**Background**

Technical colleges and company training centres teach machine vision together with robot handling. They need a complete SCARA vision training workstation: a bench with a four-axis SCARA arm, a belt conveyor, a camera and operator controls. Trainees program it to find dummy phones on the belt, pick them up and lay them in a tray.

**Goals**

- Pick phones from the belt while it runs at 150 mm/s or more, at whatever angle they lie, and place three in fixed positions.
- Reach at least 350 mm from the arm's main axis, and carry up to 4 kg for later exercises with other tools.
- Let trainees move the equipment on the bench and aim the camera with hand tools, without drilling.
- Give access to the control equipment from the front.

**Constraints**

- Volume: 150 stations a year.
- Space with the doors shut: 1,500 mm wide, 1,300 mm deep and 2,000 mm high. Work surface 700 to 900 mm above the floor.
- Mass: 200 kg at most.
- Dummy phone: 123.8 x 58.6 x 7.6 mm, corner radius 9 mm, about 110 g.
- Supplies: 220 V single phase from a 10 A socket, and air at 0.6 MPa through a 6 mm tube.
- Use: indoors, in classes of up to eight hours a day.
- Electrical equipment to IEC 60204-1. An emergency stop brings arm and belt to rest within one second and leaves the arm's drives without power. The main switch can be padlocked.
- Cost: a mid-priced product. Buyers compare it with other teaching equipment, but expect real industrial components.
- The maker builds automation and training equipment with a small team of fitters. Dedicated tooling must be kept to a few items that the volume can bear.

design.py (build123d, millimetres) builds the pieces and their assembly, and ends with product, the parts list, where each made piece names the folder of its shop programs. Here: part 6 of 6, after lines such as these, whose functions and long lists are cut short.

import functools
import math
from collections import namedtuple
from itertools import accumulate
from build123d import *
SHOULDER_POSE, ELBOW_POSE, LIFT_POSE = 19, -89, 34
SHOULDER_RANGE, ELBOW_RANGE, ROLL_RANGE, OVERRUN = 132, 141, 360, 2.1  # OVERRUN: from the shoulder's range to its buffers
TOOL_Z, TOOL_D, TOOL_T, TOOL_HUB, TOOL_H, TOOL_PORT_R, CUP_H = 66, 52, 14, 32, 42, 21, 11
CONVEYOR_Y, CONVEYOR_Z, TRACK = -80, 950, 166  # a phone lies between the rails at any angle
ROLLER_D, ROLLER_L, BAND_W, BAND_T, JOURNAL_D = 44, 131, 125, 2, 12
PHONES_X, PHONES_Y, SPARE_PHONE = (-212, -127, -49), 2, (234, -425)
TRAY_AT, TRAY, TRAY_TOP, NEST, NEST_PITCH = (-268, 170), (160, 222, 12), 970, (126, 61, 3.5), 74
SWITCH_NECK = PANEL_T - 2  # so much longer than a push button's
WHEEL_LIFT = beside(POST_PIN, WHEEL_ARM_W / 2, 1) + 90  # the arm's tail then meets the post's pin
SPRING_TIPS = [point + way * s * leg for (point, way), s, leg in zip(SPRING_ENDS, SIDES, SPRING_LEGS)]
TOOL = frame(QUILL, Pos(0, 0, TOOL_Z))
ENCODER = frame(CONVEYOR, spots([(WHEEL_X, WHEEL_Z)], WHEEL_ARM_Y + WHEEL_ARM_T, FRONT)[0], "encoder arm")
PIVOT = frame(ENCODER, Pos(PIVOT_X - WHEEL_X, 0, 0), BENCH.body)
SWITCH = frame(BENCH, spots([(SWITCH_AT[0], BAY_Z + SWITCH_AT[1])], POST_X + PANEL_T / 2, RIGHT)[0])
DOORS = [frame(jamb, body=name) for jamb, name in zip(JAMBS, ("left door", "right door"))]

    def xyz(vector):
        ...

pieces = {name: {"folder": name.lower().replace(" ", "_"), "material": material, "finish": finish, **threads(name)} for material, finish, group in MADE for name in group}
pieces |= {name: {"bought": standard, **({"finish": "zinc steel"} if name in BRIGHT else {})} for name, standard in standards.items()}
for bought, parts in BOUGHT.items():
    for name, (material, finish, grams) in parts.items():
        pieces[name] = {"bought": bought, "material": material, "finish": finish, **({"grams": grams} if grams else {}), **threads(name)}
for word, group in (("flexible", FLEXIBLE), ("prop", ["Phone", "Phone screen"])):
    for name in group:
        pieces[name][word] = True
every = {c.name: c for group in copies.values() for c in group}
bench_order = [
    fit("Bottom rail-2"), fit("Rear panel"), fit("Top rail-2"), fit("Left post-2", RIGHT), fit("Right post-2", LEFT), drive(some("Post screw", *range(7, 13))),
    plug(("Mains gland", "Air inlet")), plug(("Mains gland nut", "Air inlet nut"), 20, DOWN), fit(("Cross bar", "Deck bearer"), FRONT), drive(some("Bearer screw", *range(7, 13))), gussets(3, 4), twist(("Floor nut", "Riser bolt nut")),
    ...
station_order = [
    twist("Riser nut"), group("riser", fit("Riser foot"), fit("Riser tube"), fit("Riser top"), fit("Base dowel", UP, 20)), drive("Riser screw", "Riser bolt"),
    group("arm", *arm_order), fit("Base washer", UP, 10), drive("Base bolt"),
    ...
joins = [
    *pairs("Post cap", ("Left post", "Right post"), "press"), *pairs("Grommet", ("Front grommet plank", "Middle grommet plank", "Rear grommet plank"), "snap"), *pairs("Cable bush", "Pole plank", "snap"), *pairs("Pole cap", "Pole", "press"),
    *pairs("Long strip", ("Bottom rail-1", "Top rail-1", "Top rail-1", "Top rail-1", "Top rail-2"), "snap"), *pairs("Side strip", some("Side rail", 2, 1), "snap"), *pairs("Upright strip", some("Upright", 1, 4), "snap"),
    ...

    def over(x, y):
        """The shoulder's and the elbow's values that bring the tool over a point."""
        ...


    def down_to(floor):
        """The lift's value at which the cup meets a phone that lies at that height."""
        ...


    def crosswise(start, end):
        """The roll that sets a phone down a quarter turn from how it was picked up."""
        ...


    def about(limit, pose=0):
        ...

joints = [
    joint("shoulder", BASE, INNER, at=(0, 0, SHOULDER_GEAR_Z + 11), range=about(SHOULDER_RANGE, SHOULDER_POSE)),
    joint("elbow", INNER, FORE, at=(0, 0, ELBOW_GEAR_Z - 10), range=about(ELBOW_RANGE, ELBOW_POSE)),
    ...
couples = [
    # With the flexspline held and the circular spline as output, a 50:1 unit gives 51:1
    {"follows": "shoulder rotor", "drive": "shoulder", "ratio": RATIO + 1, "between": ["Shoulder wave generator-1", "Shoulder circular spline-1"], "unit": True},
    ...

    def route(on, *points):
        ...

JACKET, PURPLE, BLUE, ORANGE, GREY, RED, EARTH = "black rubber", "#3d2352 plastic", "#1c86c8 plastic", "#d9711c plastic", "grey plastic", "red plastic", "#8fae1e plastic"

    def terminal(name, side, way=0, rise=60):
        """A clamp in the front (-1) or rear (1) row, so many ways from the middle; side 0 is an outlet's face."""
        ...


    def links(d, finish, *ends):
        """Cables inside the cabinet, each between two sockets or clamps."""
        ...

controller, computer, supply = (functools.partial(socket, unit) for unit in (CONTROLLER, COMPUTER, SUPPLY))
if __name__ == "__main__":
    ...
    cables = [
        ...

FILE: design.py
        *links(6, JACKET, (route(SWITCH, (-8, 0, -130), (-8, 0, -46 - SWITCH_NECK)), terminal("Breaker", 1, 0, 120)), (terminal("Breaker", -1, 1, 40), terminal("Mains terminals", -1, -1, 40)),
               (terminal("Mains terminals", 1, 2, 130), controller(9)), (terminal("Mains terminals", 1, 1, 70), supply(1, 60)),
               *[(terminal("Mains terminals", 1, way, rise), terminal(name, 1, -1, rise)) for way, rise, name in ((-2, 35, "Computer outlet"), (-1, 45, "Monitor outlet"), (0, 55, "Contactor"))],
               (terminal("Contactor", -1, 0, 35), terminal("Second contactor", -1, 0, 35)), (terminal("Second contactor", 1, 0, 130), controller(8)), (terminal("Computer outlet", 0, rise=100), computer(2))),

        *links(4, RED, (supply(0, 90), terminal("Supply terminals", 1, 0, 80)),
               *[(terminal("Supply terminals", -1, way, rise), terminal(name, -1, 1, rise)) for way, rise, name in ((1, 30, "Safety relay"), (-2, 42, "PLC"), (-1, 49, "Conveyor drive"), (0, 56, "Light dimmer"))]),
        *links(4, GREY, (terminal("Signal terminals", 1, 2.5, 30), terminal("Safety relay", 1, -2, 30)), (terminal("Signal terminals", 1, -2.5, 30), terminal("PLC", 1, 3, 30)),
               (terminal("Safety relay", 1, 0, 130), controller(6)), (terminal("Safety relay", 1, 1, 140), controller(7)),
               (terminal("Safety relay", 1, 2, 35), terminal("Contactor", 1, -2, 35)), (terminal("Safety relay", -1, 0, 45), terminal("Second contactor", -1, -2, 45)),
               (terminal("Safety relay", 1, -1, 45), terminal("PLC", 1, 1, 45)), (terminal("Safety relay", -1, -2, 66), terminal("Conveyor drive", -1, -1, 66)),
               (terminal("PLC", 1, -4, 30), terminal("Conveyor drive", 1, 1, 30)), (terminal("PLC", 1, -1, 170), controller(5)), (computer(1, 160), controller(1))),
    ]

    PICK, PLACE = over(PHONES_X[1], CONVEYOR_Y + PHONES_Y), over(*TRAY_AT)
    product = {
        "name": "SCARA vision training workstation",
        "yearly": 150,
        "pieces": pieces,
        "bodies": {body: [c.name for c in every.values() if c.body == body] for body in dict.fromkeys(c.body for c in every.values())},
        "joins": joins,
        "joints": joints,
        "stops": [
            *[{"joint": "shoulder", "at": end, "between": ["Inner arm-1", f"Base stop-{n}"]} for n, end in enumerate(about(SHOULDER_RANGE + OVERRUN, SHOULDER_POSE), 1)],
            *[{"joint": leaf.body, "at": 0, "between": [f"Strike plate-{n}", "Door catch-1"]} for n, leaf in enumerate(DOORS, 1)],
            *[{"joint": leaf.body, "at": 180, "between": [f"Door leaf-{2 * n}", f"Frame leaf-{2 * n}"]} for n, leaf in enumerate(DOORS, 1)],
            {"joint": "encoder arm", "at": 0, "between": ["Wheel tyre-1", "Conveyor belt-1"]},
            {"joint": "encoder arm", "at": round(WHEEL_LIFT, 1), "between": ["Encoder arm-1", "Post pin-1"]},
        ],
        "springs": [{"copy": "Encoder spring-1", **{end: [on.body, xyz((PIVOT.place * Pos(tip)).position)] for end, on, tip in zip(("from", "to"), (PIVOT, ENCODER), SPRING_TIPS)}}],
        "couples": couples,
        "drives": [
            {"joint": "shoulder", "by": ["Shoulder motor-1", "Shoulder rotor-1"], "rated": 25, "peak": 56, "speed": 700, "brake": False},
            {"joint": "elbow", "by": ["Elbow motor-1", "Elbow rotor-1"], "rated": 16, "peak": 34, "speed": 700, "brake": False},
            {"joint": "lift", "by": ["Quill motor-1", "Quill rotor-1"], "rated": 130, "peak": 390, "speed": 1280, "brake": True, "with": "roll"},
            {"joint": "roll", "by": ["Quill motor-2", "Quill rotor-2"], "rated": 3.9, "peak": 7, "speed": 2600, "brake": False},  # the controller limits the peak: the second belt then pulls 229 N of its 300
            {"joint": "conveyor", "by": ["Gearmotor-1", "Gearmotor shaft-1"], "rated": 2.7, "peak": 5, "speed": 480, "brake": False},
        ],
        "tools": [{"on": "Suction tool-1", "at": xyz((TOOL.place * Pos(0, 0, -CUP_H)).position), "payload_kg": 4}],  # the arm's load; the cup is sized for phones
        "cables": cables,
        "order": [step for steps in bench_order + station_order for step in steps],
        "beside": ["Mains plug-1"],
        "show": [
            {"move": {"conveyor": 300, **PICK}, "seconds": 0.8},
            {"move": {"lift": down_to(CONVEYOR_Z + ROLLER_D / 2 + BAND_T)}, "seconds": 0.6},
            {"move": {"lift": LIFT_POSE}, "seconds": 0.6},
            {"move": {"conveyor": 700, **PLACE, "roll": crosswise(PICK, PLACE)}, "seconds": 1.1},
            {"move": {"lift": down_to(TRAY_TOP - NEST[2])}, "seconds": 0.6},
            {"move": {"lift": LIFT_POSE}, "seconds": 0.6},
            {"move": {"conveyor": 1200, **over(200, CONVEYOR_Y - 60), "roll": -200}, "seconds": 1.4},
            {"move": {"conveyor": 1440, "shoulder": 0, "elbow": 0, "roll": 0, "lift": 0}, "seconds": 0.9},
        ],
        # The mass is an estimate: the arm's 12 kg, with the bench and its equipment
        "spec": {"grams": 170000, "volts": 220, "watts": 1100,
                 # The tool's passage carries 0.8 bar of vacuum, not of pressure
                 "flows": [{"of": "air", "bar": 0.8, "in": xyz((TOOL.place * Pos(0, 0, 2 - CUP_H + 1)).position), "out": xyz((TOOL.place * Pos(0, TOOL_PORT_R, TOOL_T + 12)).position), "bore": 1.8}]},
    }
